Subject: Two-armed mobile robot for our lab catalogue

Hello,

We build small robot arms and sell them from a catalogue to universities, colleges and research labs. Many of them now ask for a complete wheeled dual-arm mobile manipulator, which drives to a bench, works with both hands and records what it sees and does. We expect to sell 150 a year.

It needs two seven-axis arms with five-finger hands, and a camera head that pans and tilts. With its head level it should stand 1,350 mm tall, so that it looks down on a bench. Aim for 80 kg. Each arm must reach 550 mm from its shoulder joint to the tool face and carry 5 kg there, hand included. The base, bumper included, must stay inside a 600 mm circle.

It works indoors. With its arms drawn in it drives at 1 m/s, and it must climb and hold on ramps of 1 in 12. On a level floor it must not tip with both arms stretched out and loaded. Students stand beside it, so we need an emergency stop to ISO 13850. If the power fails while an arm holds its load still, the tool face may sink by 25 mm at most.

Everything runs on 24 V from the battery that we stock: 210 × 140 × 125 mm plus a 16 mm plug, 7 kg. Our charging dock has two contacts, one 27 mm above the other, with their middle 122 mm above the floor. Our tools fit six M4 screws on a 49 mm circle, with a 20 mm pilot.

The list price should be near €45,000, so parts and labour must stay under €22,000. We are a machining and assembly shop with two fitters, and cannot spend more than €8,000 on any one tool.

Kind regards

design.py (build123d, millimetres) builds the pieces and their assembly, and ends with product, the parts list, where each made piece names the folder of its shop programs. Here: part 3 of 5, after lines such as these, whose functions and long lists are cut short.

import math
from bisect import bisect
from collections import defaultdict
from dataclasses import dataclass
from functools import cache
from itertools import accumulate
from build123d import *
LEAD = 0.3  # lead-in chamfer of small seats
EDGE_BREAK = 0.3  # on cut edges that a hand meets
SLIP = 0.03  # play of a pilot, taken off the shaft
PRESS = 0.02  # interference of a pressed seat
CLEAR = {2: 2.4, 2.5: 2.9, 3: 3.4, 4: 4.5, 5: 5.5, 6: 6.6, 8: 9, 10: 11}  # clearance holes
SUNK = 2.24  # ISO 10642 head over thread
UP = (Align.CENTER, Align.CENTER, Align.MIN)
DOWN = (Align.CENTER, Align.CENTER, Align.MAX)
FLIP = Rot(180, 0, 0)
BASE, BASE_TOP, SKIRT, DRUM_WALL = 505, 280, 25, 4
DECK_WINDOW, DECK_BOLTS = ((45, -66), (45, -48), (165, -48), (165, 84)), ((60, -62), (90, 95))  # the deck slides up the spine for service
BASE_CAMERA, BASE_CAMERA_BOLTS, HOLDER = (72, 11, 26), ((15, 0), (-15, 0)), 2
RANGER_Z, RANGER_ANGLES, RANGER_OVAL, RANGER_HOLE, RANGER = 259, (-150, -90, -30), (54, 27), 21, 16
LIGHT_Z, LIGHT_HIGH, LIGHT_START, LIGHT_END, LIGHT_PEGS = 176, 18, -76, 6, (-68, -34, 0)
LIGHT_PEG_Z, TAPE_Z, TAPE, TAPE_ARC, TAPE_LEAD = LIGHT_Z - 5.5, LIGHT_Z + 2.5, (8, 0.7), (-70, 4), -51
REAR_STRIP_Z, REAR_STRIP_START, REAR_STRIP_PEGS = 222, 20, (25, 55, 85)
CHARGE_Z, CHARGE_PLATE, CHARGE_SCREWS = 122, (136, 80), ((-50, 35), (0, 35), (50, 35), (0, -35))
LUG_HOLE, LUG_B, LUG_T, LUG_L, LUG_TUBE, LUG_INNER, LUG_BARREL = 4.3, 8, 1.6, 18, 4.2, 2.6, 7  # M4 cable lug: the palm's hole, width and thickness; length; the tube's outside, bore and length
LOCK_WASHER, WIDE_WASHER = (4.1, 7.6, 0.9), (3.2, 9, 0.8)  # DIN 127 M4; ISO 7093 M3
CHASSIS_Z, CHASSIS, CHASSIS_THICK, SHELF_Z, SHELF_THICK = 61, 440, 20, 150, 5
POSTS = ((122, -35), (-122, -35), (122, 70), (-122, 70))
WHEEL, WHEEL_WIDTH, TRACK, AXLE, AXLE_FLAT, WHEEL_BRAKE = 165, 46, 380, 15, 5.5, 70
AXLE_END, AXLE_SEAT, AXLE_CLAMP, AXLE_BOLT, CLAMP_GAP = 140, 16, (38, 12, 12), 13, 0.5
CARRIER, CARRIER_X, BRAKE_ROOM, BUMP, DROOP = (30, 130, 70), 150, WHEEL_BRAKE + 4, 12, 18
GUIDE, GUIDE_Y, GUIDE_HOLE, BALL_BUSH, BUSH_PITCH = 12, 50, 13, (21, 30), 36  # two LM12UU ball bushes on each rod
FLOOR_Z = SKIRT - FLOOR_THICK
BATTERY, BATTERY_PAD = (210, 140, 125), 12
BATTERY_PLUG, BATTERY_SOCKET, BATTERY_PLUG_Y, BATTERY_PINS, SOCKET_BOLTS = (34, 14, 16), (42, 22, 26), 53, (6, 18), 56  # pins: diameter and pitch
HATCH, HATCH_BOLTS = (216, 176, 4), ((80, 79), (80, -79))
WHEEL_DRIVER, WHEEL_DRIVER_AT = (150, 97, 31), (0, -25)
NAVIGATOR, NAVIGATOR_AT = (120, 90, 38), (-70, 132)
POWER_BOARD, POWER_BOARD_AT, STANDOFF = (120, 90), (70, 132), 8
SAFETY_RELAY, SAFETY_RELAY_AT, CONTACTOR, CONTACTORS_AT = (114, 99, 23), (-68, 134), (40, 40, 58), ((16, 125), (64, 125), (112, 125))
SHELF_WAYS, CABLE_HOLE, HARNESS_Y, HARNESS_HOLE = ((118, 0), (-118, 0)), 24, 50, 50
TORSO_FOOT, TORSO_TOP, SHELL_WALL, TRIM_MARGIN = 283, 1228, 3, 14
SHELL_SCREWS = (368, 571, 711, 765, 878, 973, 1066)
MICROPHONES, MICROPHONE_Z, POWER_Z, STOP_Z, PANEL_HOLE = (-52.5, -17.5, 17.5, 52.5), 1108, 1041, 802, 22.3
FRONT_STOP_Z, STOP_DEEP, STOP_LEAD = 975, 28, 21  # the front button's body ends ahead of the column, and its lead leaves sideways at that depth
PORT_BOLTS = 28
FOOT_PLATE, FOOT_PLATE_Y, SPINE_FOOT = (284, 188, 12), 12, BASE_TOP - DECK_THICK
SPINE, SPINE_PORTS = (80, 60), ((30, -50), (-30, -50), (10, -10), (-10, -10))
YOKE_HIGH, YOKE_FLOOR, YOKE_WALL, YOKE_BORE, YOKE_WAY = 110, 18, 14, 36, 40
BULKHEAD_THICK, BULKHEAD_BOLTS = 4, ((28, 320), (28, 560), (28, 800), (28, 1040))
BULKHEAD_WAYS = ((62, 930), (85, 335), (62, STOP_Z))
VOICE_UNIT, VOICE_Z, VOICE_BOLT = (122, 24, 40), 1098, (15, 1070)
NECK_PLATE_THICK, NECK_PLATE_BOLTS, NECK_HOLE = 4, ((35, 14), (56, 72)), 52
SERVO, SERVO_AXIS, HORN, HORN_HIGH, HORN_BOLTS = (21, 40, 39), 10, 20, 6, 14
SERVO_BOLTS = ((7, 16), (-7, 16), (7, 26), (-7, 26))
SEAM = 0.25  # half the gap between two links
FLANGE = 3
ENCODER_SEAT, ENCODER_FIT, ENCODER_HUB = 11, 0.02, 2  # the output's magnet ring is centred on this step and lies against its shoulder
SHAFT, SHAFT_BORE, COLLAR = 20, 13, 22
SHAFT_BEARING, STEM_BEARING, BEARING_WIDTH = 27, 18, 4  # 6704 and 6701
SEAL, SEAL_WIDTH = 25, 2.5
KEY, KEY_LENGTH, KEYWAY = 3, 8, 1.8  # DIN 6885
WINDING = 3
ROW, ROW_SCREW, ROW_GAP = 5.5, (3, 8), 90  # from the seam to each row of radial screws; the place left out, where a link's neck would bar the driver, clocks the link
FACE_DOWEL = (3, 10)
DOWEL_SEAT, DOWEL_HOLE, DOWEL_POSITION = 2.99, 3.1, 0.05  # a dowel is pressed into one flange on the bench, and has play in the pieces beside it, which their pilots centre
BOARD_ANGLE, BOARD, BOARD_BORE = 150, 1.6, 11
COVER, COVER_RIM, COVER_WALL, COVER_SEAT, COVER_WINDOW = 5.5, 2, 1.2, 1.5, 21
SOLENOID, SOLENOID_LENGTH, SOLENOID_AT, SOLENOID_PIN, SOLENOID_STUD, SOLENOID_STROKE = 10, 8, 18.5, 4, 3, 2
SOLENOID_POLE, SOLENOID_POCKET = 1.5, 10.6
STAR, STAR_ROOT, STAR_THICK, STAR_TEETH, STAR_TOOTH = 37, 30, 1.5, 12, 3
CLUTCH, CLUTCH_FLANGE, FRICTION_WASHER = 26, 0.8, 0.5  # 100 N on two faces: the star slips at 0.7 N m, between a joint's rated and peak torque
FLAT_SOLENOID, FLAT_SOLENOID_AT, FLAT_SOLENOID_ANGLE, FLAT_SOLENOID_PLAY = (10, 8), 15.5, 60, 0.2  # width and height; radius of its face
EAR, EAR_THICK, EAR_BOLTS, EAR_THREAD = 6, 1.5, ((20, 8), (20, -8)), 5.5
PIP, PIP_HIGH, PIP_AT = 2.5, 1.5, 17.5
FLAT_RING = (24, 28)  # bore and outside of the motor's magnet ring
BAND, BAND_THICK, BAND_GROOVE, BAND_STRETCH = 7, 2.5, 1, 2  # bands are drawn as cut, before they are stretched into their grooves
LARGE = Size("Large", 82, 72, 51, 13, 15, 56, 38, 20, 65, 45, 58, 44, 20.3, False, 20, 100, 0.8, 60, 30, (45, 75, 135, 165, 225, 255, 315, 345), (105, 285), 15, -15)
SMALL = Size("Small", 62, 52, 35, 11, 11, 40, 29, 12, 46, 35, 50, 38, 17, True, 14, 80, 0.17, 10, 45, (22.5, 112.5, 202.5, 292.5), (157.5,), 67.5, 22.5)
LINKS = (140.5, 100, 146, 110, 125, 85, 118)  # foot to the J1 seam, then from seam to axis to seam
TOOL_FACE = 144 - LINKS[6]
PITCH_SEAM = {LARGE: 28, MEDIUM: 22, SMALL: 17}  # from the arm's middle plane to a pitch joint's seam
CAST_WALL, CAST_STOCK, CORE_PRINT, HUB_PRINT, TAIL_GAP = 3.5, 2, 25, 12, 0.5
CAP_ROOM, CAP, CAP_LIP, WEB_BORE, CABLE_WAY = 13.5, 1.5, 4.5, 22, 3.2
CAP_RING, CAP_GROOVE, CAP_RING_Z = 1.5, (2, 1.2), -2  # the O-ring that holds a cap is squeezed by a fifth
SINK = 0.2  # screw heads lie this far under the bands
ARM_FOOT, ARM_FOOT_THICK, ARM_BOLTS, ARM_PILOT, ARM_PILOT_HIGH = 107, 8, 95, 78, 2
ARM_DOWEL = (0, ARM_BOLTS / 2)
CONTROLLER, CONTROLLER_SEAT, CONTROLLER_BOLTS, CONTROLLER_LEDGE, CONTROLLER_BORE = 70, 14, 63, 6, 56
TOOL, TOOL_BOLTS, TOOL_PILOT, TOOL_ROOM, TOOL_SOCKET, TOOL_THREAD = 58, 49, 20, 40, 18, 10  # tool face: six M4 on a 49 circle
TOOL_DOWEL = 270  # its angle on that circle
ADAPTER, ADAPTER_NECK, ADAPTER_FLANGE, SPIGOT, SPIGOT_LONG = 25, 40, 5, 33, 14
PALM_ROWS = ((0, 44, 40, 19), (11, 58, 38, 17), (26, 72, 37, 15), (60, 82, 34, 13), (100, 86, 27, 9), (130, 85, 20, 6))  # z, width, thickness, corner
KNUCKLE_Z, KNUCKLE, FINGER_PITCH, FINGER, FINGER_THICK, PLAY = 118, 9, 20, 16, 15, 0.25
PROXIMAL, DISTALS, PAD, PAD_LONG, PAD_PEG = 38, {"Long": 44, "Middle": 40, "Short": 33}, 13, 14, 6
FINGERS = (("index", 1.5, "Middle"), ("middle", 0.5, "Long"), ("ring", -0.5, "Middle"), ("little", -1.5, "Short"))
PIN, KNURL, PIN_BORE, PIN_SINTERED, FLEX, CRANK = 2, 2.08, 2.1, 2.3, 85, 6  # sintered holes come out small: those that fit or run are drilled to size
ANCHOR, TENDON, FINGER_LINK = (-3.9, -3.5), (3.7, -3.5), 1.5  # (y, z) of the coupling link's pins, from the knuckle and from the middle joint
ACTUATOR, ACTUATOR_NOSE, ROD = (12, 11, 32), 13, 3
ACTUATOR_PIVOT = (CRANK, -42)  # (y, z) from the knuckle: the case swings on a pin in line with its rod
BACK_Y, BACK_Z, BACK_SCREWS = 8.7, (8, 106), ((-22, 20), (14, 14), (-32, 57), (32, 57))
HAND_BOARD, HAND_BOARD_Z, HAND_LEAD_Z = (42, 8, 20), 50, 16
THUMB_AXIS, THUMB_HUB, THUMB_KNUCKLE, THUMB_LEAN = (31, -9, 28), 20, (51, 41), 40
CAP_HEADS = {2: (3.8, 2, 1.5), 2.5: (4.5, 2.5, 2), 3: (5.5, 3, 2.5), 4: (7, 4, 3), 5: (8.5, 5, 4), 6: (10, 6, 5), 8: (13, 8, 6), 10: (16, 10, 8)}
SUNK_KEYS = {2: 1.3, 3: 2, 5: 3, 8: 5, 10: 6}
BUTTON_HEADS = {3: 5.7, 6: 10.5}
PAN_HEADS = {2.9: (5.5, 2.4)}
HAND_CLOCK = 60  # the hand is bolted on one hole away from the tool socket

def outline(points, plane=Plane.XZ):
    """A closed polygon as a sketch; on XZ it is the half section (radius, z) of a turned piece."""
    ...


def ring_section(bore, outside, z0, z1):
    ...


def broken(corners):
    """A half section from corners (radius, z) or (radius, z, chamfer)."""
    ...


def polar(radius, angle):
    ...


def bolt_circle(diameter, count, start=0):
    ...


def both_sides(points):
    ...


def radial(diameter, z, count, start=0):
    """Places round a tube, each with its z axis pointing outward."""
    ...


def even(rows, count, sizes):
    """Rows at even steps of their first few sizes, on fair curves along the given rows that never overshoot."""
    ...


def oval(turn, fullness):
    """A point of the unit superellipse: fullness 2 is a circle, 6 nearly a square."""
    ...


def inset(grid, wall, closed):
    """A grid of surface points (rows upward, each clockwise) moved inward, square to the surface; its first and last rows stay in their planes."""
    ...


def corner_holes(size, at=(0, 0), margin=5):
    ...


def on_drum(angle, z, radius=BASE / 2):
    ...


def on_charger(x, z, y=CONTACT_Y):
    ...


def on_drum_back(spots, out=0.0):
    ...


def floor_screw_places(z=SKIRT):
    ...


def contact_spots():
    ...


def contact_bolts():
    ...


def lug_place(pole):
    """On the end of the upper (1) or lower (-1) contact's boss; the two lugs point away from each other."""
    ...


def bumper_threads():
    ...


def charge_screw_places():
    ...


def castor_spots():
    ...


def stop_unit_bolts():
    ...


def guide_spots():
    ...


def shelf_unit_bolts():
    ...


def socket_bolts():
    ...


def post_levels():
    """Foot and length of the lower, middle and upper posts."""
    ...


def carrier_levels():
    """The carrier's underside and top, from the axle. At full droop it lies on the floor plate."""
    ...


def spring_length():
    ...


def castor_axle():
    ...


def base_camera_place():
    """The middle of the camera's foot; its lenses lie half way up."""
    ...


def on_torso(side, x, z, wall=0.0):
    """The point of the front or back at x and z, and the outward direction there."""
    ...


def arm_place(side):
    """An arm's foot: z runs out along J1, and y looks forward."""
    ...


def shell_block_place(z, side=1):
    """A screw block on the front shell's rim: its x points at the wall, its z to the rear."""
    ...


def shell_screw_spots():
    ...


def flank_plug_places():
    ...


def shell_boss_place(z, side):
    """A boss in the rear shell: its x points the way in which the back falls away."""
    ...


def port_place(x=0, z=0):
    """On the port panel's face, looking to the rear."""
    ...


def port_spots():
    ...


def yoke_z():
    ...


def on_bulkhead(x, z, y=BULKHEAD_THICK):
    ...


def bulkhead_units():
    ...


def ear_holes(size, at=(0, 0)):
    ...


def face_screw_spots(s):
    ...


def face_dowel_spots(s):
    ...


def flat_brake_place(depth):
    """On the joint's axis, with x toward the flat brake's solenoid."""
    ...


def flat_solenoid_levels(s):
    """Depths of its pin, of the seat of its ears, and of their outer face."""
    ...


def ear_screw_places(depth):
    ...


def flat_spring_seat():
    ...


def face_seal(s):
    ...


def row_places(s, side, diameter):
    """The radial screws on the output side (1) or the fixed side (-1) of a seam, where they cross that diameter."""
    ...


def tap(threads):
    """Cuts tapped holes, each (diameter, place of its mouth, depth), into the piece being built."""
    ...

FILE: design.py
def make_stator(s):
    inner, outer = s.air_gap / 2 + 1, s.stator / 2 - 1.5
    with BuildPart() as stator:
        revolve(outline(broken([(s.air_gap / 2, 0), (inner, 0), (inner, WINDING, 0.8), (outer, WINDING, 0.8), (outer, 0), (s.stator / 2, 0), (s.stator / 2, -s.stack), (outer, -s.stack),
                                (outer, -s.stack - WINDING, 0.8), (inner, -s.stack - WINDING, 0.8), (inner, -s.stack), (s.air_gap / 2, -s.stack)])), Axis.Z)
    return stator.part


def make_rotor(s):
    with BuildPart() as rotor:
        revolve(ring_section(SHAFT + SLIP, s.air_gap - 1, -s.stack, 0), Axis.Z)
        with Locations((SHAFT / 2, 0)):
            Box(2 * (KEY - KEYWAY + 0.1), KEY, s.module, mode=Mode.SUBTRACT)
    return rotor.part


def make_key():
    with BuildPart() as key:
        with BuildSketch(Plane.YZ.offset(SHAFT / 2 - KEYWAY)):
            SlotOverall(KEY_LENGTH, KEY, rotation=90)
        extrude(amount=KEY)
    return key.part


def make_inner_ring(bore, outside):
    r, w = bore / 2 + (outside - bore) / 6, BEARING_WIDTH
    with BuildPart() as ring:
        revolve(outline(broken([(bore / 2, 0, 0.2), (r, 0), (r, w / 4), (r - 0.4, w / 2), (r, w * 3 / 4), (r, w), (bore / 2, w, 0.2)])), Axis.Z)
    return ring.part


def make_outer_ring(bore, outside):
    """With its balls and seals."""
    r, w = bore / 2 + (outside - bore) / 6 + 0.03, BEARING_WIDTH
    with BuildPart() as ring:
        revolve(outline(broken([(outside / 2, 0, 0.2), (outside / 2, w, 0.2), (r, w), (r, w * 3 / 4), (r - 0.4, w / 2), (r, w / 4), (r, 0)])), Axis.Z)
    return ring.part


def make_washer(bore, outside, thick):
    with BuildPart() as washer:
        revolve(ring_section(bore, outside, 0, thick), Axis.Z)
    return washer.part


def make_shaft_seal():
    with BuildPart() as seal:
        revolve(outline(broken([(SHAFT / 2, 0, 0.6), (SEAL / 2 + 2 * PRESS, 0), (SEAL / 2 + 2 * PRESS, -SEAL_WIDTH, LEAD), (SHAFT / 2, -SEAL_WIDTH, 0.6)])), Axis.Z)
    return seal.part


def make_face_seal(s):
    with BuildPart() as ring:
        Torus(face_seal(s), 0.5)
    return ring.part


def make_motor_encoder_ring():
    with BuildPart() as ring:
        revolve(outline([(SHAFT / 2, 0), (15, 0), (15, -4.5), (11.5, -4.5), (11.5, -ENCODER_HUB), (SHAFT / 2, -ENCODER_HUB)]), Axis.Z)
    return ring.part


def make_flat_encoder_ring():
    with BuildPart() as ring:
        revolve(ring_section(*FLAT_RING, 0, ENCODER_HUB), Axis.Z)
    return ring.part


def make_output_encoder_ring():
    with BuildPart() as ring:
        revolve(outline(broken([(ENCODER_SEAT / 2, 0), (10.5, 0), (10.5, ENCODER_HUB), (ENCODER_SEAT / 2, ENCODER_HUB, 0.15)])), Axis.Z)
    return ring.part


def make_brake_solenoid():
    with BuildPart() as solenoid:
        Cylinder(SOLENOID / 2, SOLENOID_LENGTH, align=DOWN)
        Cylinder(3 / 2, SOLENOID_STUD, align=UP)
        with Locations((0, 0, -SOLENOID_POLE)):
            Cylinder(SOLENOID_PIN / 2 + 0.02, SOLENOID_LENGTH, align=DOWN, mode=Mode.SUBTRACT)
    return solenoid.part


def make_brake_pin():
    """Drawn in, as under power; its spring throws it between the star's teeth."""
    with BuildPart() as pin:
        with Locations((0, 0, -SOLENOID_POLE)):
            Cylinder(SOLENOID_PIN / 2, SOLENOID_LENGTH - SOLENOID_POLE, align=DOWN)
    return pin.part


def flat_pin_place():
    """The back of the flat brake's solenoid, with z pointing away from the star."""
    return Pos(FLAT_SOLENOID_AT + SOLENOID_LENGTH, 0) * Rot(0, 90, 0)


def make_flat_solenoid():
    """Drawn about the joint's axis, with its pin on x. A pip under the frame locates it, and two ears hold it."""
    half = FLAT_SOLENOID[1] / 2
    with BuildPart() as solenoid:
        with Locations((FLAT_SOLENOID_AT, 0)):
            Box(SOLENOID_LENGTH, *FLAT_SOLENOID, align=(Align.MIN, Align.CENTER, Align.CENTER))
        with BuildSketch(Plane.XY.offset(-half)):
            with Locations((EAR_BOLTS[0][0], 0)):
                SlotCenterToCenter(math.dist(*EAR_BOLTS), EAR, rotation=90)
        extrude(amount=EAR_THICK)
        with Locations((PIP_AT, 0, half)):
            Cylinder(PIP / 2, PIP_HIGH, align=UP)
        chamfer(solenoid.edges().sort_by(Axis.Z)[-1], LEAD)
        with Locations(*[Pos(*p, -half) * FLIP for p in EAR_BOLTS]):
            CounterSinkHole(CLEAR[2] / 2, SUNK * 2 / 2, counter_sink_angle=90)
        with Locations(flat_pin_place() * Pos(0, 0, -SOLENOID_POLE)):
            Cylinder(SOLENOID_PIN / 2 + 0.02, SOLENOID_LENGTH, align=DOWN, mode=Mode.SUBTRACT)
    return solenoid.part


# ---------------------------------------------------------------- arm links


@cache
def link_skin(rows, wall=0.0):
    """The smooth body through a link's rows; with a wall, the room inside it."""
    grid = []
    for y0, z0, y1, z1, half, near, far in even(rows, 34, 4):
        middle, reach = Vector(0, y0 + y1, z0 + z1) / 2, Vector(0, y0 - y1, z0 - z1) / 2
        grid.append([middle + reach * u + Vector(half * v, 0, 0) for u, v in (oval(turn, far if 90 < turn < 270 else near) for turn in range(0, 360, 15))])
    sections = []
    for row in inset(grid, wall, True):
        loop = row + row[:2]
        sections.append(Wire([Edge.make_spline(loop[k:k + 9], [(loop[j + 1] - row[j - 1]) / 2 for j in (k, k + 8)], parameters=list(range(9)), scale=False)
                              for k in (0, 8, 16)]))
    return Solid.make_loft(sections)


def pitch_place(s, z=0):
    """Where a pitch joint's module lies in a link."""
    return Pos(0, PITCH_SEAM[s], z) * Rot(-90, 0, 0)


def hub_place(s):
    """Where a pitch joint's output lies in the next link."""
    return pitch_place(s) * Rot(0, 0, s.hub_turn)


def turned(section, at=Location()):
    """A half section revolved, as a solid to add or to cut with."""
    with BuildPart() as solid:
        revolve(outline(section), Axis.Z)
    return at * solid.part


def fixed_seat(s):
    """What is cut away to seat a reducer's fixed ring: face, lead-in, bore and shoulder."""
    r, beyond = (s.module + SLIP) / 2, s.tube / 2 + 0.6
    return [(0, 4), (beyond, 4), (beyond, -SEAM), (r + LEAD, -SEAM), (r, -SEAM - LEAD), (r, -s.reducer), (r - 0.5, -s.reducer), (r - 0.5, -s.reducer - 4), (0, -s.reducer - 4)]


def tail_room(s):
    """Steps (radius, depth) that a cutter clears round a module's board and cover, however the sand core has shifted."""
    return [(s.cup / 2 + TAIL_GAP - k, s.board + BOARD + COVER_RIM + TAIL_GAP + k) for k in (0, 1, 2, 3, COVER - COVER_RIM)]

def output_seat(s):
    """The same for the ring gear and the output flange."""
    r, beyond = (s.module + SLIP) / 2, s.tube / 2 + 0.6
    return [(0, -4), (beyond, -4), (beyond, SEAM), (r + LEAD, SEAM), (r, SEAM + LEAD), (r, s.face), (0, s.face)]


def cored(s, z0, z1):
    """A seat as it is cast, with its core print."""
    return [(0, z0), (s.module / 2 - CAST_STOCK, z0), (s.module / 2 - CAST_STOCK, z1), (0, z1)]


def slab(s, z0, z1):
    return [(0, z0), (s.tube / 2 - 1, z0), (s.tube / 2 - 1, z1), (0, z1)]


def screw_row(s, side, at=Location()):
    """The heads of a row's screws, in the floor of its band's groove."""
    return [at * place for place in row_places(s, side, s.groove - 2 * SINK)]


def sink_row(s, side, at=Location()):
    """Cuts a band's groove, and the countersunk holes in it, into the link being built."""
    head, shank, low, high = SUNK * ROW_SCREW[0] / 2, CLEAR[ROW_SCREW[0]] / 2, side * ROW - BAND / 2, side * ROW + BAND / 2
    add(turned([(s.groove / 2, low), (s.tube / 2 + 2, low), (s.tube / 2 + 2, high), (s.groove / 2, high)], at), mode=Mode.SUBTRACT)
    hole = turned([(0, 1), (head, 1), (head, 0), (shank, shank - head), (shank, -5), (0, -5)])
    add([place * hole for place in screw_row(s, side, at)], mode=Mode.SUBTRACT)


def groove_edges(link, s, z):
    """The two rims of a band's groove round the z axis, with its middle at z."""
    rims = link.edges().filter_by(GeomType.CIRCLE).filter_by_position(Axis.Z, z - BAND / 2 - 0.1, z + BAND / 2 + 0.1)
    return [edge for edge in rims if math.isclose(edge.radius, s.tube / 2)]


def barrel_link_core(rows, s, length):
    barrel = pitch_place(s, length)
    with BuildPart() as core:
        add(link_skin(rows, CAST_WALL))
        add([turned(slab(s, -5, s.face + 2)), turned(slab(s, -s.reducer - 2, 5), barrel)], mode=Mode.SUBTRACT)
        add([turned(cored(s, -CORE_PRINT, s.face + 2.5)), turned(cored(s, -s.reducer - 3, CORE_PRINT), barrel)])
    return core.part


def make_barrel_link(rows, s, length):
    """Shoulder, elbow and wrist: from a roll joint's output the neck sweeps into the barrel that holds the pitch joint."""
    barrel = pitch_place(s, length)
    with BuildPart() as link:
        add(link_skin(rows))
        add(barrel_link_core(rows, s, length), mode=Mode.SUBTRACT)
        add([turned(output_seat(s)), turned(fixed_seat(s), barrel)], mode=Mode.SUBTRACT)
        sink_row(s, 1)
        sink_row(s, -1, barrel)
    return link.part


def capped_link_blank(rows, s):
    r, top = s.tube / 2, s.face + CAP_ROOM
    with BuildPart() as blank:
        with BuildSketch(Plane(pitch_place(s) * Plane.XZ.location)):
            with BuildLine():
                Polyline((s.module / 2 + 1.5, top), (s.module / 2 - 0.5, top + 1.5), (0, top + 3), (0, -3), (r, -1.5), (r, top - 9))
                TangentArc((r, top - 9), (s.module / 2 + 1.5, top), tangent=(0, 1))
            make_face()
        revolve(axis=Axis.Y)
        add(link_skin(rows))
    return blank.part


def capped_link_core(rows, s, roll, length):
    hub, tube, web = pitch_place(s), Pos(0, 0, length), s.face + CAST_WALL
    r, top = s.module / 2 - CAST_STOCK, s.face + CAP_ROOM + CORE_PRINT
    with BuildPart() as core:
        add(link_skin(rows, CAST_WALL))
        add([turned(slab(s, -5, top), hub), turned(slab(roll, -roll.reducer - 2, 5), tube)], mode=Mode.SUBTRACT)
        add(turned(cored(roll, -roll.reducer - 3, CORE_PRINT), tube))
        with BuildSketch(Plane.XY.offset(WEB_BORE)):  # cable way from under the cap into the neck
            with Locations((0, PITCH_SEAM[s] + web + CABLE_WAY)):
                SlotOverall(16, 5.2)
        extrude(amount=s.tube / 2 + 3 - WEB_BORE)
        add(turned([(0, -HUB_PRINT), (r, -HUB_PRINT), (r, s.face - CAST_STOCK), (WEB_BORE / 2, s.face - CAST_STOCK), (WEB_BORE / 2, web + CAST_STOCK),
                    (r, web + CAST_STOCK), (r, top), (0, top)], hub))
    return core.part


def cap_seat(s):
    r, top, beyond = s.module / 2 - 0.5, s.face + CAP_ROOM, s.tube / 2
    return [(0, s.face + CAST_WALL), (r, s.face + CAST_WALL), (r, top - LEAD), (r + LEAD, top), (beyond, top), (beyond, top + 4), (0, top + 4)]


def make_capped_link(rows, s, roll, length):
    """Upper arm, forearm and hand link: a hub on the pitch joint's output, and a neck that swells into the tube round the next roll joint."""
    hub, tube = pitch_place(s), Pos(0, 0, length)
    with BuildPart() as link:
        add(capped_link_blank(rows, s))
        add(capped_link_core(rows, s, roll, length), mode=Mode.SUBTRACT)
        add([turned(output_seat(s), hub), turned(cap_seat(s), hub), turned(fixed_seat(roll), tube)], mode=Mode.SUBTRACT)
        with Locations(hub_place(s) * Pos(0, 0, s.face + CAST_WALL)):
            for d, spots in ((CLEAR[3], face_screw_spots(s)), (DOWEL_HOLE, face_dowel_spots(s))):
                with Locations(*spots):
                    Cylinder(d / 2, CAST_WALL, align=DOWN, mode=Mode.SUBTRACT)
        sink_row(roll, -1, tube)
    return link.part


def cap_section(s):
    r, lip = s.module / 2 + 1.5, s.module / 2 - 0.6
    return broken([(0, CAP), (r, CAP, 1), (r, 0), (lip, 0), (lip, -CAP_LIP, 0.5), (lip - 2.5, -CAP_LIP), (lip - 2.5, -0.5), (0, -0.5)])


def cap_groove(s):
    return s.module - 1 - 2 * CAP_GROOVE[1]


def make_cap(s):
    with BuildPart() as cap:
        revolve(outline(cap_section(s)), Axis.Z)
        revolve(ring_section(cap_groove(s), s.module, CAP_RING_Z - CAP_GROOVE[0] / 2, CAP_RING_Z + CAP_GROOVE[0] / 2), Axis.Z, mode=Mode.SUBTRACT)
    return cap.part


def make_cap_ring(s):
    with BuildPart() as ring:
        Torus((cap_groove(s) + CAP_GROOVE[1]) / 2, CAP_RING / 2)
    return ring.part


def arm_base_section():
    s, top, ledge = LARGE, LINKS[0], CONTROLLER_SEAT + CONTROLLER_LEDGE
    seat, pilot = (s.module + SLIP) / 2, (ARM_PILOT - SLIP) / 2
    return broken([(CONTROLLER_BORE / 2, ledge), (seat - 0.5, ledge), (seat - 0.5, top - s.reducer), (seat, top - s.reducer), (seat, top - SEAM, LEAD), (s.tube / 2, top - SEAM, EDGE_BREAK),
                   (s.tube / 2, ARM_FOOT_THICK, 1.5), (ARM_FOOT / 2, ARM_FOOT_THICK, 0.5), (ARM_FOOT / 2, 0, 0.5), (pilot, 0), (pilot, -ARM_PILOT_HIGH, 0.5),
                   (seat - 0.5, -ARM_PILOT_HIGH, 0.5), (seat - 0.5, CONTROLLER_SEAT), (CONTROLLER_BORE / 2, CONTROLLER_SEAT)])


def make_arm_base():
    with BuildPart() as base:
        revolve(outline(arm_base_section()), Axis.Z)
        with PolarLocations(ARM_BOLTS / 2, 6):
            Hole(CLEAR[5] / 2, ARM_FOOT_THICK)
        with Locations(ARM_DOWEL):
            Hole(4.1 / 2, ARM_FOOT_THICK)
        with Locations((0, 0, CONTROLLER_SEAT)):
            with PolarLocations(CONTROLLER_BOLTS / 2, 3):
                Cylinder(3 / 2, CONTROLLER_LEDGE, align=UP, mode=Mode.SUBTRACT)
        sink_row(LARGE, -1, Pos(0, 0, LINKS[0]))
        chamfer(groove_edges(base, LARGE, LINKS[0] - ROW), EDGE_BREAK)
    return base.part


def make_controller_board():
    with BuildPart() as board:
        Cylinder(CONTROLLER / 2, BOARD, align=UP)
        with PolarLocations(CONTROLLER_BOLTS / 2, 3):
            Hole(3.2 / 2)
    return board.part


def tool_flange_section():
    s, seat = SMALL, (SMALL.module + SLIP) / 2
    return broken([(TOOL_PILOT / 2, TOOL_FACE, 0.5), (TOOL / 2, TOOL_FACE, 0.5), (TOOL / 2, s.face + 2), (s.tube / 2, s.face), (s.tube / 2, SEAM, EDGE_BREAK), (seat, SEAM, LEAD),
                   (seat, s.face), (TOOL_ROOM / 2, s.face), (TOOL_ROOM / 2, TOOL_FACE - FLANGE), (TOOL_PILOT / 2, TOOL_FACE - FLANGE)])


def tool_socket_place():
    return radial(TOOL, TOOL_SOCKET, 1, 90)[0]


def make_tool_flange():
    with BuildPart() as flange:
        revolve(outline(tool_flange_section()), Axis.Z)
        tap([(4, Pos(*p, TOOL_FACE), TOOL_THREAD) for p in bolt_circle(TOOL_BOLTS, 6)] + [(8, tool_socket_place(), 11)])
        with Locations((*polar(TOOL_BOLTS / 2, TOOL_DOWEL), TOOL_FACE)):
            Hole(DOWEL_SEAT / 2, FACE_DOWEL[1] - ADAPTER_FLANGE + 1)
        sink_row(SMALL, 1)
        chamfer(groove_edges(flange, SMALL, ROW), EDGE_BREAK)
    return flange.part


def make_tool_socket():
    """M8 panel socket with the hand's plug on it."""
    with BuildPart() as socket:
        Cylinder(8 / 2, 9, align=DOWN)
        with BuildSketch():
            RegularPolygon(4.5, 6, major_radius=False, rotation=30)
        extrude(amount=3)
        Cylinder(4, 13, align=UP)
    return socket.part


# ---------------------------------------------------------------- hands


def adapter_section():
    pilot = (TOOL_PILOT - SLIP) / 2
    return broken([(6, -2), (pilot, -2, 0.5), (pilot, 0), (TOOL / 2, 0, 0.5), (TOOL / 2, ADAPTER_FLANGE, 0.5), (ADAPTER_NECK / 2, ADAPTER_FLANGE), (ADAPTER_NECK / 2, ADAPTER, 0.5),
                   (SPIGOT / 2, ADAPTER, 0.5), (SPIGOT / 2, ADAPTER_FLANGE), (6, ADAPTER_FLANGE)])


def wrist_screw_places():
    return radial(ADAPTER_NECK, ADAPTER - SPIGOT_LONG / 2, 3, 30)


def make_hand_adapter():
    with BuildPart() as adapter:
        revolve(outline(adapter_section()), Axis.Z)
        with PolarLocations(TOOL_BOLTS / 2, 6):
            Hole(CLEAR[4] / 2, ADAPTER_FLANGE)
        with Locations(polar(TOOL_BOLTS / 2, TOOL_DOWEL - HAND_CLOCK)):
            Hole(DOWEL_HOLE / 2, ADAPTER_FLANGE)
        with Locations(*wrist_screw_places()):
            Hole(3.2 / 2, 6)
    return adapter.part


def crank_pin(flex=0):
    """(y, z) of the pin through the actuator's eye, from the knuckle."""
    return polar(CRANK / math.cos(math.radians(FLEX / 2)), flex - FLEX / 2)


def actuator_length(flex):
    return math.dist(ACTUATOR_PIVOT, crank_pin(flex))


def across(y, z):
    """A place on a finger's middle plane whose z runs along its pins."""
    return Pos(0, y, z) * Rot(0, 90, 0)


def actuator_place():
    return Pos(0, CRANK - 3, -ACTUATOR_NOSE)


def make_actuator_case():
    stroke = actuator_length(FLEX) - actuator_length(0)
    with BuildPart() as case:
        with Locations(actuator_place()):
            Box(*ACTUATOR, align=DOWN)
        with Locations((0, CRANK, crank_pin()[1] - 24)):
            Cylinder(ROD / 2 + 0.03, 30, align=UP, mode=Mode.SUBTRACT)
            Box(5.1, 3.7, stroke + 3, align=UP, mode=Mode.SUBTRACT)
        with Locations(across(*ACTUATOR_PIVOT)):
            Hole(PIN_BORE / 2)
    return case.part


def make_actuator_rod():
    with BuildPart() as rod:
        Cylinder(ROD / 2, 24, align=DOWN)
        with Locations((0, 0, -24)):
            Box(5, 3.6, 3, align=UP)
        with Locations(across(0, 0)):
            Cylinder(2.2, 4.4)
            Hole(PIN / 2)
    return rod.part


def pin_holes(wide, *holes, at=Location()):
    """Holes (diameter, (y, z)) across a piece of that width."""
    return [(d, at * across(*spot) * Pos(0, 0, wide / 2), wide) for d, spot in holes]


def proximal_holes():
    return pin_holes(FINGER, (PIN_BORE, (0, 0)), (PIN_BORE, crank_pin()), (PIN, (0, PROXIMAL)))


def distal_holes():
    return pin_holes(9, (PIN_BORE, (0, 0)), (PIN, TENDON))


def make_proximal_bone():
    half = FINGER_THICK / 2
    with BuildPart() as bone:
        with BuildSketch(Plane.YZ):
            add(outline([(half, -4), (half, PROXIMAL), (-half, PROXIMAL), (-half, 8), (-3, 5.5), (-1, 0), (3, -5)], Plane.XY))
            for spot, r in (((0, 0), 3.8), (crank_pin(), 3), ((0, PROXIMAL), half)):
                with Locations(spot):
                    Circle(r)
        extrude(amount=FINGER / 2, both=True)
        with BuildSketch(Plane.XY.offset(4)):  # rounded along its length
            Rectangle(FINGER + 2, FINGER + 2)
            RectangleRounded(FINGER + 0.4, FINGER_THICK + 0.4, 5, mode=Mode.SUBTRACT)
        extrude(amount=PROXIMAL + half, mode=Mode.SUBTRACT)
        Box(5, 30, 21, mode=Mode.SUBTRACT)
        with Locations((0, -2)):  # the coupling link's slot, open toward the palm
            Box(FINGER_LINK + 1, FINGER_THICK, PROXIMAL, align=UP, mode=Mode.SUBTRACT)
        with Locations((0, 0, PROXIMAL)):
            Box(9 + 2 * PLAY, 30, 18, mode=Mode.SUBTRACT)
        tap(proximal_holes())
    return bone.part


def make_distal_bone(length):
    root, end = FINGER_THICK / 2 + 0.6, length - PAD_LONG
    with BuildPart() as bone:
        for z, wide, thick, corner in ((root, FINGER, FINGER_THICK - 0.4, 5), (end, PAD + 0.4, PAD + 0.2, PAD / 2 - 0.3)):
            with BuildSketch(Plane.XY.offset(z)):
                RectangleRounded(wide, thick, corner)
        loft()
        with BuildSketch(Plane.YZ):
            Circle(7.2)
            Rectangle(13, root, align=(Align.CENTER, Align.MIN))
        extrude(amount=9 / 2, both=True)
        with Locations((0, 0, end)):
            Cylinder(PAD_PEG / 2, 7, align=UP)
        Box(FINGER_LINK + 2 * PLAY, 30, 15, mode=Mode.SUBTRACT)
        tap(distal_holes())
    return bone.part


def make_finger_pad():
    with BuildPart() as pad:
        Cone(PAD / 2, PAD / 2 - 0.6, PAD_LONG, align=UP)
        fillet(pad.edges().sort_by(Axis.Z)[-1], 5)
        Cone(PAD_PEG / 2 + 0.1, PAD_PEG / 2, 7.2, align=UP, mode=Mode.SUBTRACT)
    return pad.part


def finger_link_length():
    return math.dist(ANCHOR, (TENDON[0], TENDON[1] + PROXIMAL))


def make_finger_link():
    length = finger_link_length()
    with BuildPart() as link:
        with BuildSketch():
            Rectangle(length, 2.6, align=(Align.MIN, Align.CENTER))
            with Locations((0, 0), (length, 0)):
                Circle(2.2)
                Circle(PIN_BORE / 2, mode=Mode.SUBTRACT)
        extrude(amount=FINGER_LINK)
    return link.part


def make_knurled_pin(length):
    end = min(3, length / 4)
    with BuildPart() as pin:
        revolve(outline(broken([(0, 0), (KNURL / 2, 0, 0.2), (KNURL / 2, end), (PIN / 2, end), (PIN / 2, length - end), (KNURL / 2, length - end), (KNURL / 2, length, 0.2), (0, length)])), Axis.Z)
    return pin.part


def knuckle_pin_section():
    half = 2 * FINGER_PITCH + 2
    return broken([(0, half), (PIN / 2, half, LEAD), (PIN / 2, -half, 0.5), (0, -half)])


def make_knuckle_pin():
    """It slides in point first, and a knurl at the other end holds it."""
    with BuildPart() as pin:
        revolve(outline(knuckle_pin_section()), Axis.Z)
        with Locations((0, 0, knuckle_pin_section()[0][1] - 0.5)):
            Cylinder(KNURL / 2, 2.5, align=DOWN)
    return pin.part


def finger_room():
    """What a palm or the thumb's carrier leaves free for one finger and its actuator."""
    wide, high, long = ACTUATOR
    with BuildPart() as room:
        Box(FINGER + 2 * PLAY, 60, 2 * (ACTUATOR_NOSE - 2))
        with Locations(actuator_place() * Pos(0, -high / 2 - 2 * PLAY, 3 * PLAY)):
            Box(wide + 2 * PLAY, 40, long + 5 * PLAY, align=(Align.CENTER, Align.MIN, Align.MAX))
        with Locations((0, CRANK - 4.5, 0)):
            Box(ROD + 1, 40, ACTUATOR_NOSE + long + 8, align=(Align.CENTER, Align.MIN, Align.MAX))
    return room.part


def finger_place(side, column):
    return Pos(side * column * FINGER_PITCH, 0, KNUCKLE_Z)


def thumb_swing_place(side):
    """Like a finger's knuckle, but lying across the palm."""
    x, y, z = THUMB_AXIS
    return Pos(side * x, y, z) * Rot(0, side * 90, 0)


def thumb_place(side):
    """The thumb's knuckle on its carrier."""
    out, up = THUMB_KNUCKLE
    return Rot(0, -side * 90, 0) * Pos(side * out, 0, up) * Rot(0, side * THUMB_LEAN, 0) * Rot(0, 0, -side * 90)


def thumb_wire_place(side):
    return actuator_place() * Pos(-side * ACTUATOR[0] / 2, -1.5, 4 - ACTUATOR[2]) * Rot(0, -side * 90, 0)


def knuckle_spots():
    """The pins of the first bone, of the coupling link and of the actuator."""
    return (0, 0), ANCHOR, ACTUATOR_PIVOT


def carrier_holes(side):
    """Through its hub, and through its knuckle."""
    return pin_holes(THUMB_HUB, (PIN_BORE, (0, 0)), (PIN_BORE, crank_pin())), pin_holes(FINGER + 8, *((PIN, spot) for spot in knuckle_spots()), at=thumb_place(side))


def make_thumb_carrier(side):
    knuckle = thumb_place(side)
    with BuildPart() as carrier:
        with BuildSketch(Plane(knuckle * Plane.YZ.location)):
            with Locations((0.5, KNUCKLE)):
                RectangleRounded(2 * KNUCKLE + 1, KNUCKLE + ACTUATOR_NOSE + ACTUATOR[2] + 4, 7, align=(Align.CENTER, Align.MAX))
        extrude(amount=FINGER / 2 + 4, both=True)
        fillet(carrier.edges().filter_by(Plane(knuckle * Plane.YZ.location)), 2)
        with BuildSketch(Plane.YZ):
            Circle(6)
            Rectangle(10, 24, align=(Align.CENTER, Align.MIN))
            with Locations(crank_pin()):
                Circle(3.2)
        extrude(amount=THUMB_HUB / 2, both=True)
        with Locations((0, 2.5, -2)):
            Box(5, 10, 26, align=(Align.CENTER, Align.MIN, Align.CENTER), mode=Mode.SUBTRACT)
        with Locations((0, 0, -2.4)):
            Box(5, 30, 10, align=DOWN, mode=Mode.SUBTRACT)
        add(knuckle * finger_room(), mode=Mode.SUBTRACT)
        for holes in carrier_holes(side):
            tap(holes)
        with Locations(knuckle * thumb_wire_place(side)):
            Hole(1.5, 8)
    return carrier.part


@cache
def palm_skin():
    with BuildPart() as skin:
        for z, wide, thick, corner in even(PALM_ROWS, 14, 1):
            with BuildSketch(Plane.XY.offset(z)):
                RectangleRounded(wide, thick, corner)
        loft()
    return skin.part


def back_screw_places(side):
    return [Pos(side * x, BACK_Y + 2, z) * Rot(-90, 0, 0) for x, z in BACK_SCREWS]


def back_zone(gap):
    with BuildPart() as zone:
        with Locations((0, BACK_Y, BACK_Z[0] + gap)):
            Box(100, 20, BACK_Z[1] - BACK_Z[0] - 2 * gap, align=(Align.CENTER, Align.MIN, Align.MIN))
    return zone.part


def palm_holes():
    return pin_holes(PALM_ROWS[-2][1], *((PIN, spot) for spot in knuckle_spots()), at=Pos(0, 0, KNUCKLE_Z))


def thumb_holes(side):
    """From the wrist, the thumb's pivot and its actuator's. No drill reaches them, and their pins are bonded."""
    return [(PIN_SINTERED, Pos((thumb_swing_place(side) * across(*spot)).position) * FLIP * Pos(0, 0, reach), 2 * reach) for spot, reach in (((0, 0), THUMB_HUB / 2 + 7), (ACTUATOR_PIVOT, 12.5))]


def make_palm(side):
    swing = thumb_swing_place(side)
    lug = THUMB_AXIS[2] - THUMB_HUB / 2 - 7
    with BuildPart() as palm:
        add(palm_skin())
        revolve(outline(broken([(0, 0), (SPIGOT / 2 - 0.1, 0), (SPIGOT / 2 - 0.1, -SPIGOT_LONG, 1), (0, -SPIGOT_LONG)])), Axis.Z)
        with Locations((side * THUMB_AXIS[0], THUMB_AXIS[1], lug)):
            Cylinder(7, THUMB_HUB + 14, align=UP)
        with BuildSketch(Plane.YZ):  # round knuckles
            with Locations((0, KNUCKLE_Z)):
                Rectangle(40, 20, align=(Align.CENTER, Align.MIN))
                Ellipse(KNUCKLE + 4, KNUCKLE, mode=Mode.SUBTRACT)
        extrude(amount=50, both=True, mode=Mode.SUBTRACT)
        add([back_zone(0), swing * finger_room(), *[finger_place(side, column) * finger_room() for _, column, _ in FINGERS]], mode=Mode.SUBTRACT)
        with Locations(swing):
            Box(THUMB_HUB + 2 * PLAY, 60, 2 * (ACTUATOR_NOSE - 2), mode=Mode.SUBTRACT)
            with Locations((0, BACK_Y - THUMB_AXIS[1], -ACTUATOR_NOSE)):  # notch for the thumb's wire
                Box(ACTUATOR[0] + 2 * PLAY, 13, 6, mode=Mode.SUBTRACT)
        with Locations((0, BACK_Y - HAND_BOARD[1], HAND_BOARD_Z)):
            Box(HAND_BOARD[0] + 0.2, 20, HAND_BOARD[2] + 0.2, align=(Align.CENTER, Align.MIN, Align.CENTER), mode=Mode.SUBTRACT)
        with Locations((0, CRANK - 4.5, HAND_BOARD_Z + 16)):  # room for the wires
            Box(3 * FINGER_PITCH + 4, 20, 10, align=(Align.CENTER, Align.MIN, Align.CENTER), mode=Mode.SUBTRACT)
            Box(HAND_BOARD[0] - 4, 20, 12, align=(Align.CENTER, Align.MIN, Align.MAX), mode=Mode.SUBTRACT)
        middle_lug = pin_holes(FINGER_PITCH, *((PIN_SINTERED, spot) for spot in knuckle_spots()), at=Pos(0, 0, KNUCKLE_Z))
        for holes in (palm_holes(), middle_lug, thumb_holes(side)):
            tap(holes)
        with Locations(thumb_holes(side)[-1][1]):  # way in for the pin of the thumb's actuator
            Cylinder(PIN, THUMB_AXIS[2] + SPIGOT_LONG, align=UP, mode=Mode.SUBTRACT)
        with Locations(*back_screw_places(side), *[Pos(0, 0, -ADAPTER) * at for at in wrist_screw_places()]):
            Hole(2.2 / 2, 11)
    return palm.part


def hand_inlet():
    return Pos(0, BACK_Y + 4, HAND_LEAD_Z) * Rot(-115, 0, 0)


def make_hand_back(side):
    with BuildPart() as back:
        add(palm_skin())
        add(back_zone(0.2), mode=Mode.INTERSECT)
        with BuildSketch(Plane.XZ.offset(-BACK_Y)):  # room for the wires
            with Locations((0, HAND_BOARD_Z - 4)):
                RectangleRounded(HAND_BOARD[0] - 10, 24, 5)
            with Locations((0, THUMB_AXIS[2])):
                Rectangle(12, 28)
        extrude(amount=-5.5, mode=Mode.SUBTRACT)
        with Locations(hand_inlet()):
            Hole(3.5, 14)
        with Locations(*[(column * FINGER_PITCH, BACK_Y, BACK_Z[1]) for _, column, _ in FINGERS]):  # room for the actuators to swing
            Box(ACTUATOR[0] + 1, 3.4, ACTUATOR[2] + 1, align=DOWN, mode=Mode.SUBTRACT)
        with Locations(*back_screw_places(side)):
            Hole(3.2 / 2, 3)
            Cylinder(3, 12, align=UP, mode=Mode.SUBTRACT)
    return back.part


def make_hand_board():
    with BuildPart() as board:
        with Locations((0, BACK_Y - HAND_BOARD[1] / 2, HAND_BOARD_Z)):
            Box(*HAND_BOARD)
    return board.part


# ---------------------------------------------------------------- standard parts


def socket_screw(section, top, key, depth):
    with BuildPart() as screw:
        revolve(outline(broken(section)), Axis.Z)
        with BuildSketch(Plane.XY.offset(top)):
            RegularPolygon(key / 2, 6, major_radius=False)
        extrude(amount=-depth, mode=Mode.SUBTRACT)
    return screw.part


def make_cap_screw(d, length):
    head, high, key = CAP_HEADS[d]
    return socket_screw([(0, -length), (d / 2, -length, 0.12 * d), (d / 2, 0), (head / 2, 0), (head / 2, high, 0.09 * d), (0, high)], high, key, 0.55 * high)


def make_sunk_screw(d, length):
    return socket_screw([(0, -length), (d / 2, -length, 0.1 * d), (d / 2, (1 - SUNK) * d / 2), (SUNK * d / 2, 0), (0, 0)], 0, SUNK_KEYS[d], 0.44 * d)


def make_button_screw(d, length):
    head, high = BUTTON_HEADS[d], 0.55 * d
    return socket_screw([(0, -length), (d / 2, -length, 0.12 * d), (d / 2, 0), (head / 2, 0), (head / 2, 0.2 * high), (0.39 * head, 0.66 * high), (0.24 * head, high), (0, high)], high, 2 * d / 3, 0.6 * high)


def make_insert(d, length):
    with BuildPart() as insert:
        revolve(ring_section(d, d + 1, -length, 0), Axis.Z)
    return insert.part


def make_thin_nut():
    with BuildPart() as nut:
        with BuildSketch():
            RegularPolygon(16 / 2, 6, major_radius=False)
        extrude(amount=5)
        revolve(outline(broken([(5, 0), (9.5, 0, 1.6), (9.5, 5, 1.6), (5, 5)])), Axis.Z, mode=Mode.INTERSECT)
    return nut.part


def make_tapping_screw(d, length):
    head, high = PAN_HEADS[d]
    return socket_screw([(0, -length), (0.1 * d, -length), (d / 2, 0.8 * d - length), (d / 2, 0), (head / 2, 0), (head / 2, high, 0.3 * d), (0, high)], high, 0.7 * d, 0.5 * high)


def make_dowel(d, length):
    with BuildPart() as pin:
        revolve(outline(broken([(0, 0), (d / 2, 0, 0.1 * d), (d / 2, length, 0.1 * d), (0, length)])), Axis.Z)
    return pin.part


def make_standoff():
    with BuildPart() as standoff:
        with BuildSketch():
            RegularPolygon(5.5 / 2, 6, major_radius=False)
        extrude(amount=STANDOFF)
        Cylinder(3 / 2, SHELF_THICK, align=DOWN)
        tap([(3, Pos(0, 0, STANDOFF), 6)])
    return standoff.part


def make_power_board():
    with BuildPart() as board:
        with BuildSketch():
            RectangleRounded(*POWER_BOARD, 4)
            with Locations(*corner_holes(POWER_BOARD)):
                Circle(3.2 / 2, mode=Mode.SUBTRACT)
        extrude(amount=BOARD)
    return board.part


# ---------------------------------------------------------------- where each copy lies, what it moves with, and when it goes in

places, bodies, joins, joints, drives = defaultdict(list), defaultdict(list), [], [], []
couples, loops, stops, springs, cables, tools, wheels, order = [], [], [], [], [], [], [], []
HOME = Location()
X, Y, Z = Vector(1, 0, 0), Vector(0, 1, 0), Vector(0, 0, 1)
SIDES = {-1: "right", 1: "left"}


def put(piece, place=HOME, body="frame"):
    places[piece].append(place)
    bodies[body].append(f"{piece}-{len(places[piece])}")
    return bodies[body][-1]


def way(place, direction=Z):
    return (place * Pos(direction)).position - place.position


def fit(steps, copies, place=HOME, direction=Z, travel=30):
    """One step of assembly: the copies come from that direction of the place."""
    steps.append({"put": [copies] if isinstance(copies, str) else list(copies), "from": way(place, direction), "travel": travel})
    return copies


def fit_group(steps, name, group, place=HOME, direction=Z, travel=30):
    steps.append({"group": name, "steps": group})
    fit(steps, "@" + name, place, direction, travel)


def screw_in(steps, piece, spots, body="frame", travel=14):
    """Parallel screws go in together, others one by one."""
    if all(way(spot).dot(way(spots[0])) > 0.999 for spot in spots):
        return fit(steps, [put(piece, spot, body) for spot in spots], spots[0], travel=travel)
    return [fit(steps, put(piece, spot, body), spot, travel=travel) for spot in spots]


def joint(name, on, moves, place, axis=Z, kind="hinge", **words):
    joints.append({"name": name, "type": kind, "on": on, "moves": moves, "at": place.position, "axis": way(place, axis), **words})


def lay_wheel(side):
    name, group, (foot, top) = SIDES[side], [], carrier_levels()
    body, slide = name + " wheel carrier", name + " suspension"
    place = Plane((side * CARRIER_X, 0, WHEEL / 2), X * side, Z).location
    hub = Plane((side * TRACK / 2, 0, WHEEL / 2), Y * side, X * side).location
    rods = lambda z: [place * Pos(0, y, z) for y in (GUIDE_Y, -GUIDE_Y)]
    carrier = fit(group, put("Wheel carrier", place, body))
    for z in (foot + BUSH_PITCH, foot):  # they are bonded while they stand on two rods
        joins.extend([bush, carrier, "glue"] for bush in fit(group, [put("Ball bush", spot, body) for spot in rods(z)], HOME, -Z, CARRIER[2]))
    motor = fit(group, [put("Hub motor stator", hub, body), put("Hub motor wheel", hub, name + " wheel")], hub)
    clamp = Pos(side * (AXLE_END + AXLE_SEAT / 2), 0, WHEEL / 2 + AXLE_FLAT) * Rot(0, 0, 90)
    fit(group, put("Axle clamp", clamp, body))
    screw_in(group, "Screw M6x25", [clamp * Pos(x, 0, AXLE_CLAMP[2]) for x in (AXLE_BOLT, -AXLE_BOLT)], body, 30)
    fit_group(order, body, group, travel=SHELF_Z)
    sleeves = fit(order, [put("Stop sleeve", spot, body) for spot in rods(top)], travel=40)
    for spring, seat in zip(fit(order, [put("Wheel spring", spot) for spot in rods(top)], travel=40), rods(top)):
        springs.append({"copy": spring, "from": [body, seat.position], "to": ["frame", seat.position + Z * spring_length()]})
    joint(slide, "frame", body, place, kind="slide", range=[-DROOP, BUMP])  # it droops only where the floor dips
    stops.extend([{"joint": slide, "at": -DROOP, "between": [carrier, "Floor plate-1"]}, {"joint": slide, "at": BUMP, "between": [sleeves[0], "Shelf-1"]}])
    joint(name + " wheel", body, name + " wheel", hub, Z * side)
    drives.append({"joint": name + " wheel", "by": motor, "rated": 8, "peak": 16, "speed": 750, "brake": True})
    wheels.append([name + " wheel", motor[1]])


def lay_drum():
    group = []
    drum = fit(group, put("Drum"))
    for piece, spots in (("Insert M4", floor_screw_places()), ("Insert M3", on_drum_back(CHARGE_SCREWS, -0.4))):
        joins.extend([insert, drum, "press"] for insert in screw_in(group, piece, spots))  # melted in
    for piece, turn, angle in (("Left light strip", 0, LIGHT_PEGS[1]), ("Right light strip", 180 - sum(TAPE_ARC), 180 - LIGHT_PEGS[1])):
        light = []
        strip = fit(light, put(piece))
        joins.extend([[fit(light, put("LED tape", Rot(0, 0, turn)), on_drum(angle, 0), -Z), strip, "glue"], [strip, drum, "snap"]])
        fit_group(group, piece.lower(), light, on_drum(angle, 0))
    for turn in (0, 90 - REAR_STRIP_START):
        joins.append([fit(group, put("Rear strip", Rot(0, 0, turn)), on_drum(REAR_STRIP_PEGS[1] + turn, 0)), drum, "snap"])
    for angle in RANGER_ANGLES:
        place = on_drum(angle, RANGER_Z)
        insert = fit(group, put("Ranger oval", Pos(0, 0, RANGER_Z) * Rot(0, 0, angle)), place)
        joins.extend([[insert, drum, "snap"], [fit(group, put("Ultrasonic ranger", place), place, -Z), insert, "glue"]])
    camera, place = [], base_camera_place()
    joins.append([fit(camera, put("Camera holder", place)), drum, "snap"])
    fit(camera, put("Base depth camera", place), HOME, Y)
    screw_in(camera, "Screw M3x8", [place * Pos(*p, -HOLDER) * FLIP for p in BASE_CAMERA_BOLTS])
    fit_group(group, "base camera", camera, HOME, Y)
    fit(group, put("Bumper"), HOME, -Z, 40)
    screw_in(group, "Screw M4x10", [at * Pos(0, 0, DRUM_WALL + 0.03) for _, at, _ in bumper_threads()], travel=45)
    fit(group, put("Charging plate"), HOME, Y)
    screw_in(group, "Button screw M3x6", charge_screw_places())
    fit(group, [put("Charging contact", on_charger(*p)) for p in contact_spots()], HOME, Y)
    seats, lugs = [on_charger(x, z, BASE / 2 - DRUM_WALL - 0.4) * FLIP for x, z in contact_bolts()], [lug_place(pole) for pole in (1, -1)]
    for piece, spots, height in (("Wide washer M3", seats, 0), ("Screw M3x12", seats, WIDE_WASHER[2]),
                                 ("Cable lug", lugs, 0), ("Lock washer M4", lugs, LUG_T), ("Screw M4x10", lugs, LUG_T + LOCK_WASHER[2])):
        screw_in(group, piece, [spot * Pos(0, 0, height) for spot in spots])
    fit_group(order, "drum", group, travel=yoke_z())
    screw_in(order, "Screw M4x12", floor_screw_places(FLOOR_Z))
    fit(order, put("Deck", Pos(0, 0, SPINE_FOOT)), travel=yoke_z() - SPINE_FOOT + 10)
    screw_in(order, "Screw M6x16", [Pos(*p, BASE_TOP) for p in both_sides(DECK_BOLTS)], travel=20)


def lay_spine():
    group, seat = [], SPINE_FOOT - FOOT_PLATE[2]
    plate = fit(group, put("Foot plate", Pos(0, 0, seat)))
    joins.append([fit(group, put("Harness grommet", Pos(0, HARNESS_Y, SPINE_FOOT))), plate, "snap"])
    fit(group, put("Spine"))
    screw_in(group, "Countersunk screw M8x30", [Pos(*p, seat) * FLIP for p in SPINE_PORTS], travel=35)
    fit_group(order, "spine", group)
    screw_in(order, "Screw M10x25", [Pos(*p, SPINE_FOOT) for p in POSTS], travel=30)


def lay_battery():
    """It goes in last, from below, and needs no lead: its well guides it into the socket. With the robot on blocks it is raised and lowered on the hatch."""
    group = []
    battery = fit(group, put("Battery", Pos(0, 0, FLOOR_Z)))
    joins.append([fit(group, put("Battery pad", Pos(0, 0, FLOOR_Z + BATTERY[2]))), battery, "glue"])
    fit_group(order, "battery", group, HOME, -Z, BATTERY[2] + 2 * BATTERY_PAD)
    fit(order, put("Battery hatch", Pos(0, 0, FLOOR_Z - HATCH[2])), HOME, -Z)
    screw_in(order, "Countersunk screw M5x10", [Pos(*p, FLOOR_Z - HATCH[2]) * FLIP for p in both_sides(HATCH_BOLTS)])

def lay_base():
    posts = [[Pos(*p, foot) for p in POSTS] for foot, _ in post_levels()]
    shelf = Pos(0, 0, SHELF_Z + SHELF_THICK)
    fit(order, put("Chassis plate", Pos(0, 0, CHASSIS_Z)))
    for k, spot in enumerate(castor_spots(), 1):
        place, name = Pos(*spot, CHASSIS_Z) * Rot(0, 0, 90), f"castor {k}"
        *_, tread = fit(order, [put("Castor stem", place), put("Castor hood", place, name), put("Castor wheels", place * castor_axle(), name + " wheels")], HOME, -Z)
        fit(order, put("Thin nut M10", place * Pos(0, 0, CHASSIS_THICK)))
        joint(name + " swivel", "frame", name, place * Pos(0, 0, -12))
        joint(name + " wheels", name, name + " wheels", place * castor_axle())
        wheels.append([name + " wheels", tread])
    chassis = Pos(0, 0, CHASSIS_Z + CHASSIS_THICK)
    fit(order, [put("Safety relay", chassis * Pos(*SAFETY_RELAY_AT)), *(put("Contactor", chassis * Pos(*at)) for at in CONTACTORS_AT)])
    screw_in(order, "Screw M4x10", [chassis * Pos(*p, 2) for p in stop_unit_bolts()])
    group = []
    fit(group, put("Floor plate", Pos(0, 0, FLOOR_Z)))
    fit(group, [put("Lower post", place) for place in posts[0]])
    screw_in(group, "Countersunk screw M10x20", [Pos(*p, FLOOR_Z) * FLIP for p in POSTS], travel=25)
    fit(group, [put("Guide rod", Pos(*p, SKIRT)) for p in guide_spots()])
    screw_in(group, "Button screw M6x16", [Pos(*p, FLOOR_Z) * FLIP for p in guide_spots()], travel=20)
    fit_group(order, "floor", group, HOME, -Z, SHELF_Z)
    screw_in(order, "Middle post", posts[1], travel=40)
    for side in SIDES:
        lay_wheel(side)
    group = []
    plate = fit(group, put("Shelf", Pos(0, 0, SHELF_Z)))
    joins.extend([grommet, plate, "snap"] for grommet in fit(group, [put("Shelf grommet", shelf * Pos(*p)) for p in SHELF_WAYS]))
    fit(group, [put("Lidar", shelf), put("Wheel driver", shelf * Pos(*WHEEL_DRIVER_AT)), put("Navigation computer", shelf * Pos(*NAVIGATOR_AT))])
    screw_in(group, "Screw M3x10", [Pos(*p, SHELF_Z) * FLIP for p in shelf_unit_bolts()])
    fit(group, put("Battery socket", shelf * Pos(0, BATTERY_PLUG_Y)))
    screw_in(group, "Screw M3x8", [shelf * Pos(*p, 3) for p in socket_bolts()])
    corners = [shelf * Pos(*p) for p in corner_holes(POWER_BOARD, POWER_BOARD_AT)]
    screw_in(group, "Standoff", corners)
    fit(group, put("Power board", shelf * Pos(*POWER_BOARD_AT, STANDOFF)))
    screw_in(group, "Screw M3x6", [corner * Pos(0, 0, STANDOFF + BOARD) for corner in corners])
    fit_group(order, "shelf", group, travel=60)
    screw_in(order, "Upper post", posts[2], travel=30)
    screw_in(order, "Button screw M6x16", [shelf * Pos(*p) for p in guide_spots()], travel=20)  # the carriers align the rods before their screws are drawn tight
    lay_spine()
    lay_drum()


def lay_frame():
    top = yoke_z() + YOKE_HIGH
    yoke = fit(order, put("Yoke"))
    screw_in(order, "Screw M8x40", [Pos(*p, yoke_z() + YOKE_FLOOR) for p in SPINE_PORTS], travel=45)
    for side in SIDES:
        joins.append([fit(order, put("Arm dowel", arm_place(side) * Pos(*ARM_DOWEL, -7)), arm_place(side)), yoke, "press"])
    plate = fit(order, put("Bulkhead", on_bulkhead(0, 0, 0)), HOME, Y)
    joins.extend([grommet, plate, "snap"] for grommet in fit(order, [put("Bulkhead grommet", on_bulkhead(*p)) for p in both_sides(BULKHEAD_WAYS)], HOME, Y))
    screw_in(order, "Screw M5x10", [on_bulkhead(*p) for p in both_sides(BULKHEAD_BOLTS)])
    fit(order, [put(piece, on_bulkhead(*at)) for piece, (_, at) in zip(("Main computer", "Ethernet switch", "Converter", "USB hub", "Servo converter"), bulkhead_units())], HOME, Y)
    screw_in(order, "Screw M4x6", [on_bulkhead(*p, BULKHEAD_THICK + 2) for unit in bulkhead_units() for p in ear_holes(*unit)])
    fit(order, put("Voice unit"), HOME, -Y)
    screw_in(order, "Screw M4x10", [Pos(x, -SPINE[1] - 2, z) * Rot(90, 0, 0) for x, z in both_sides([VOICE_BOLT])])
    group, servo = [], Pos(0, 0, top - SERVO[2] / 2)
    fit(group, put("Neck plate", Pos(0, 0, top)))
    pan = fit(group, [put("Neck servo case", servo), put("Neck servo horns", servo, "neck")], HOME, -Z)
    screw_in(group, "Screw M2.5x8", [Pos(*p, top + NECK_PLATE_THICK) for p in SERVO_BOLTS])
    fit_group(order, "neck plate", group, travel=60)
    screw_in(order, "Screw M4x10", [Pos(*p, top + NECK_PLATE_THICK) for p in both_sides(NECK_PLATE_BOLTS)])
    joint("head pan", "frame", "neck", servo, range=[-90, 90])
    drives.append({"joint": "head pan", "by": pan, "rated": 0.8, "peak": 2, "speed": 330, "brake": False})


def on_shell(side, z):
    point, normal = on_torso(side, 0, z)
    return Plane(point, X, (0, normal.Y, normal.Z)).location


def lay_stop_button(steps, name, place):
    fit(steps, [put("Stop button body", place), put("Stop button head", place, name)], place, Z, 55)
    fit(steps, put("Panel nut", place * Pos(0, 0, -SHELL_WALL - 0.3)), place, -Z, 50)
    joint(name, "frame", name, place, -Z, "slide", range=[0, 4])


def lay_shells():
    group, power, stop = [], on_shell(-1, POWER_Z), on_shell(1, STOP_Z)
    front = fit(group, put("Front shell"))
    for piece, direction in (("Left chest trim", -Y), ("Right chest trim", -Y), ("Collar", Z)):
        joins.append([fit(group, put(piece), HOME, direction), front, "glue"])
    blocks = fit(group, [put("Shell block", shell_block_place(z, side)) for z in SHELL_SCREWS for side in SIDES], HOME, Y)
    joins.extend([block, front, "glue"] for block in blocks)
    button = fit(group, [put("Power button body", power), put("Power button cap", power, "power button")], power, Z, 40)
    fit(group, put("Power button nut", power * Pos(0, 0, -SHELL_WALL - 0.05)), power, -Z, 35)
    joint("power button", "frame", "power button", power, -Z, "slide", range=[0, 3], holds_by=button)
    lay_stop_button(group, "front stop button", on_shell(-1, FRONT_STOP_Z))
    fit_group(order, "front shell", group, HOME, -Y, 120)
    group = []
    rear = fit(group, put("Rear shell"))
    bosses = fit(group, [put("Shell boss " + letter, shell_boss_place(z, side)) for letter, z in zip("ABCDEFG", SHELL_SCREWS) for side in SIDES], HOME, Y, 120)
    joins.extend([piece, rear, "glue"] for piece in [*bosses, fit(group, put("Port panel", port_place()), HOME, Y)])
    joins.extend([plug, rear, "snap"] for plug in screw_in(group, "Flank plug", flank_plug_places()))
    fit(group, [put(kind + " socket", port_place(x, z)) for kind, x, z, *_ in port_spots()], HOME, -Y)
    screw_in(group, "Bright button screw M3x6", [port_place(x + side * PORT_BOLTS / 2, z) for _, x, z, *_ in port_spots() for side in SIDES])
    lay_stop_button(group, "stop button", stop)
    fit_group(order, "rear shell", group, HOME, Y, 130)
    screw_in(order, "Tapping screw 2.9x13", [on_bulkhead(*p, BULKHEAD_THICK + 2.5) for p in shell_screw_spots()], travel=130)


def lay_flange(steps, name, flange, dowels, body, place, travel):
    """Its dowels, if it has any, are pressed in first, while it lies alone on the anvil."""
    if not dowels:
        return fit(steps, flange, place, Z, travel)
    group = []
    fit(group, flange)
    joins.extend([dowel, flange, "press"] for dowel in screw_in(group, "Dowel 3x10", dowels, body))
    fit_group(steps, name, group, place, Z, travel)


def lay_star(steps, name, s, at, star_piece, spring_piece):
    """The star between its two friction washers, and the spring that loads them."""
    rotor, place = name + " rotor", at * Pos(0, 0, -s.star)
    fit(steps, put("Friction washer", place * Pos(0, 0, -STAR_THICK - FRICTION_WASHER), rotor), at)
    star = fit(steps, put(star_piece, place * Pos(0, 0, -STAR_THICK), name + " star"), at)
    washer = fit(steps, put("Friction washer", place, rotor), at)
    fit(steps, put(spring_piece, place * Pos(0, 0, FRICTION_WASHER), rotor), at)
    joint(name + " clutch", rotor, name + " star", place, holds_by=[washer, star])


def lay_flat_brake(steps, name, s, at, fixed, shaft, rear):
    """The clutch is closed on the bench and pressed on as one; the solenoid goes in between the guard's ends, with its pin in a notch. Gives the spacer that takes the magnet ring."""
    rotor, clutch, (axis, _, top) = name + " rotor", [], flat_solenoid_levels(s)
    spacer = fit(clutch, put("Encoder spacer", at * Pos(0, 0, -s.tail), rotor))
    lay_star(clutch, name, s, at, "Small brake star", "Small clutch spring")
    collar = fit(clutch, put("Clutch collar", at * Pos(0, 0, -flat_spring_seat()), rotor), at)
    fit_group(steps, name + " clutch", clutch, at, -Z)
    guard = fit(steps, put("Small lead guard", at * Pos(0, 0, -s.floor), fixed), at, -Z)
    seat = at * flat_brake_place(axis)
    brake = fit(steps, [put("Small brake solenoid", seat, fixed), put("Small brake pin", seat * flat_pin_place(), name + " brake")], at, -Z)
    joint(name + " brake", fixed, name + " brake", seat * flat_pin_place(), -Z, "slide", range=[0, SOLENOID_STROKE], holds_by=brake)
    screw_in(steps, "Countersunk screw M2x6", [at * place for place in ear_screw_places(top)], fixed)
    joins.extend([[collar, spacer, "press"], [spacer, shaft, "press"], [guard, rear, "glue"]])
    return spacer
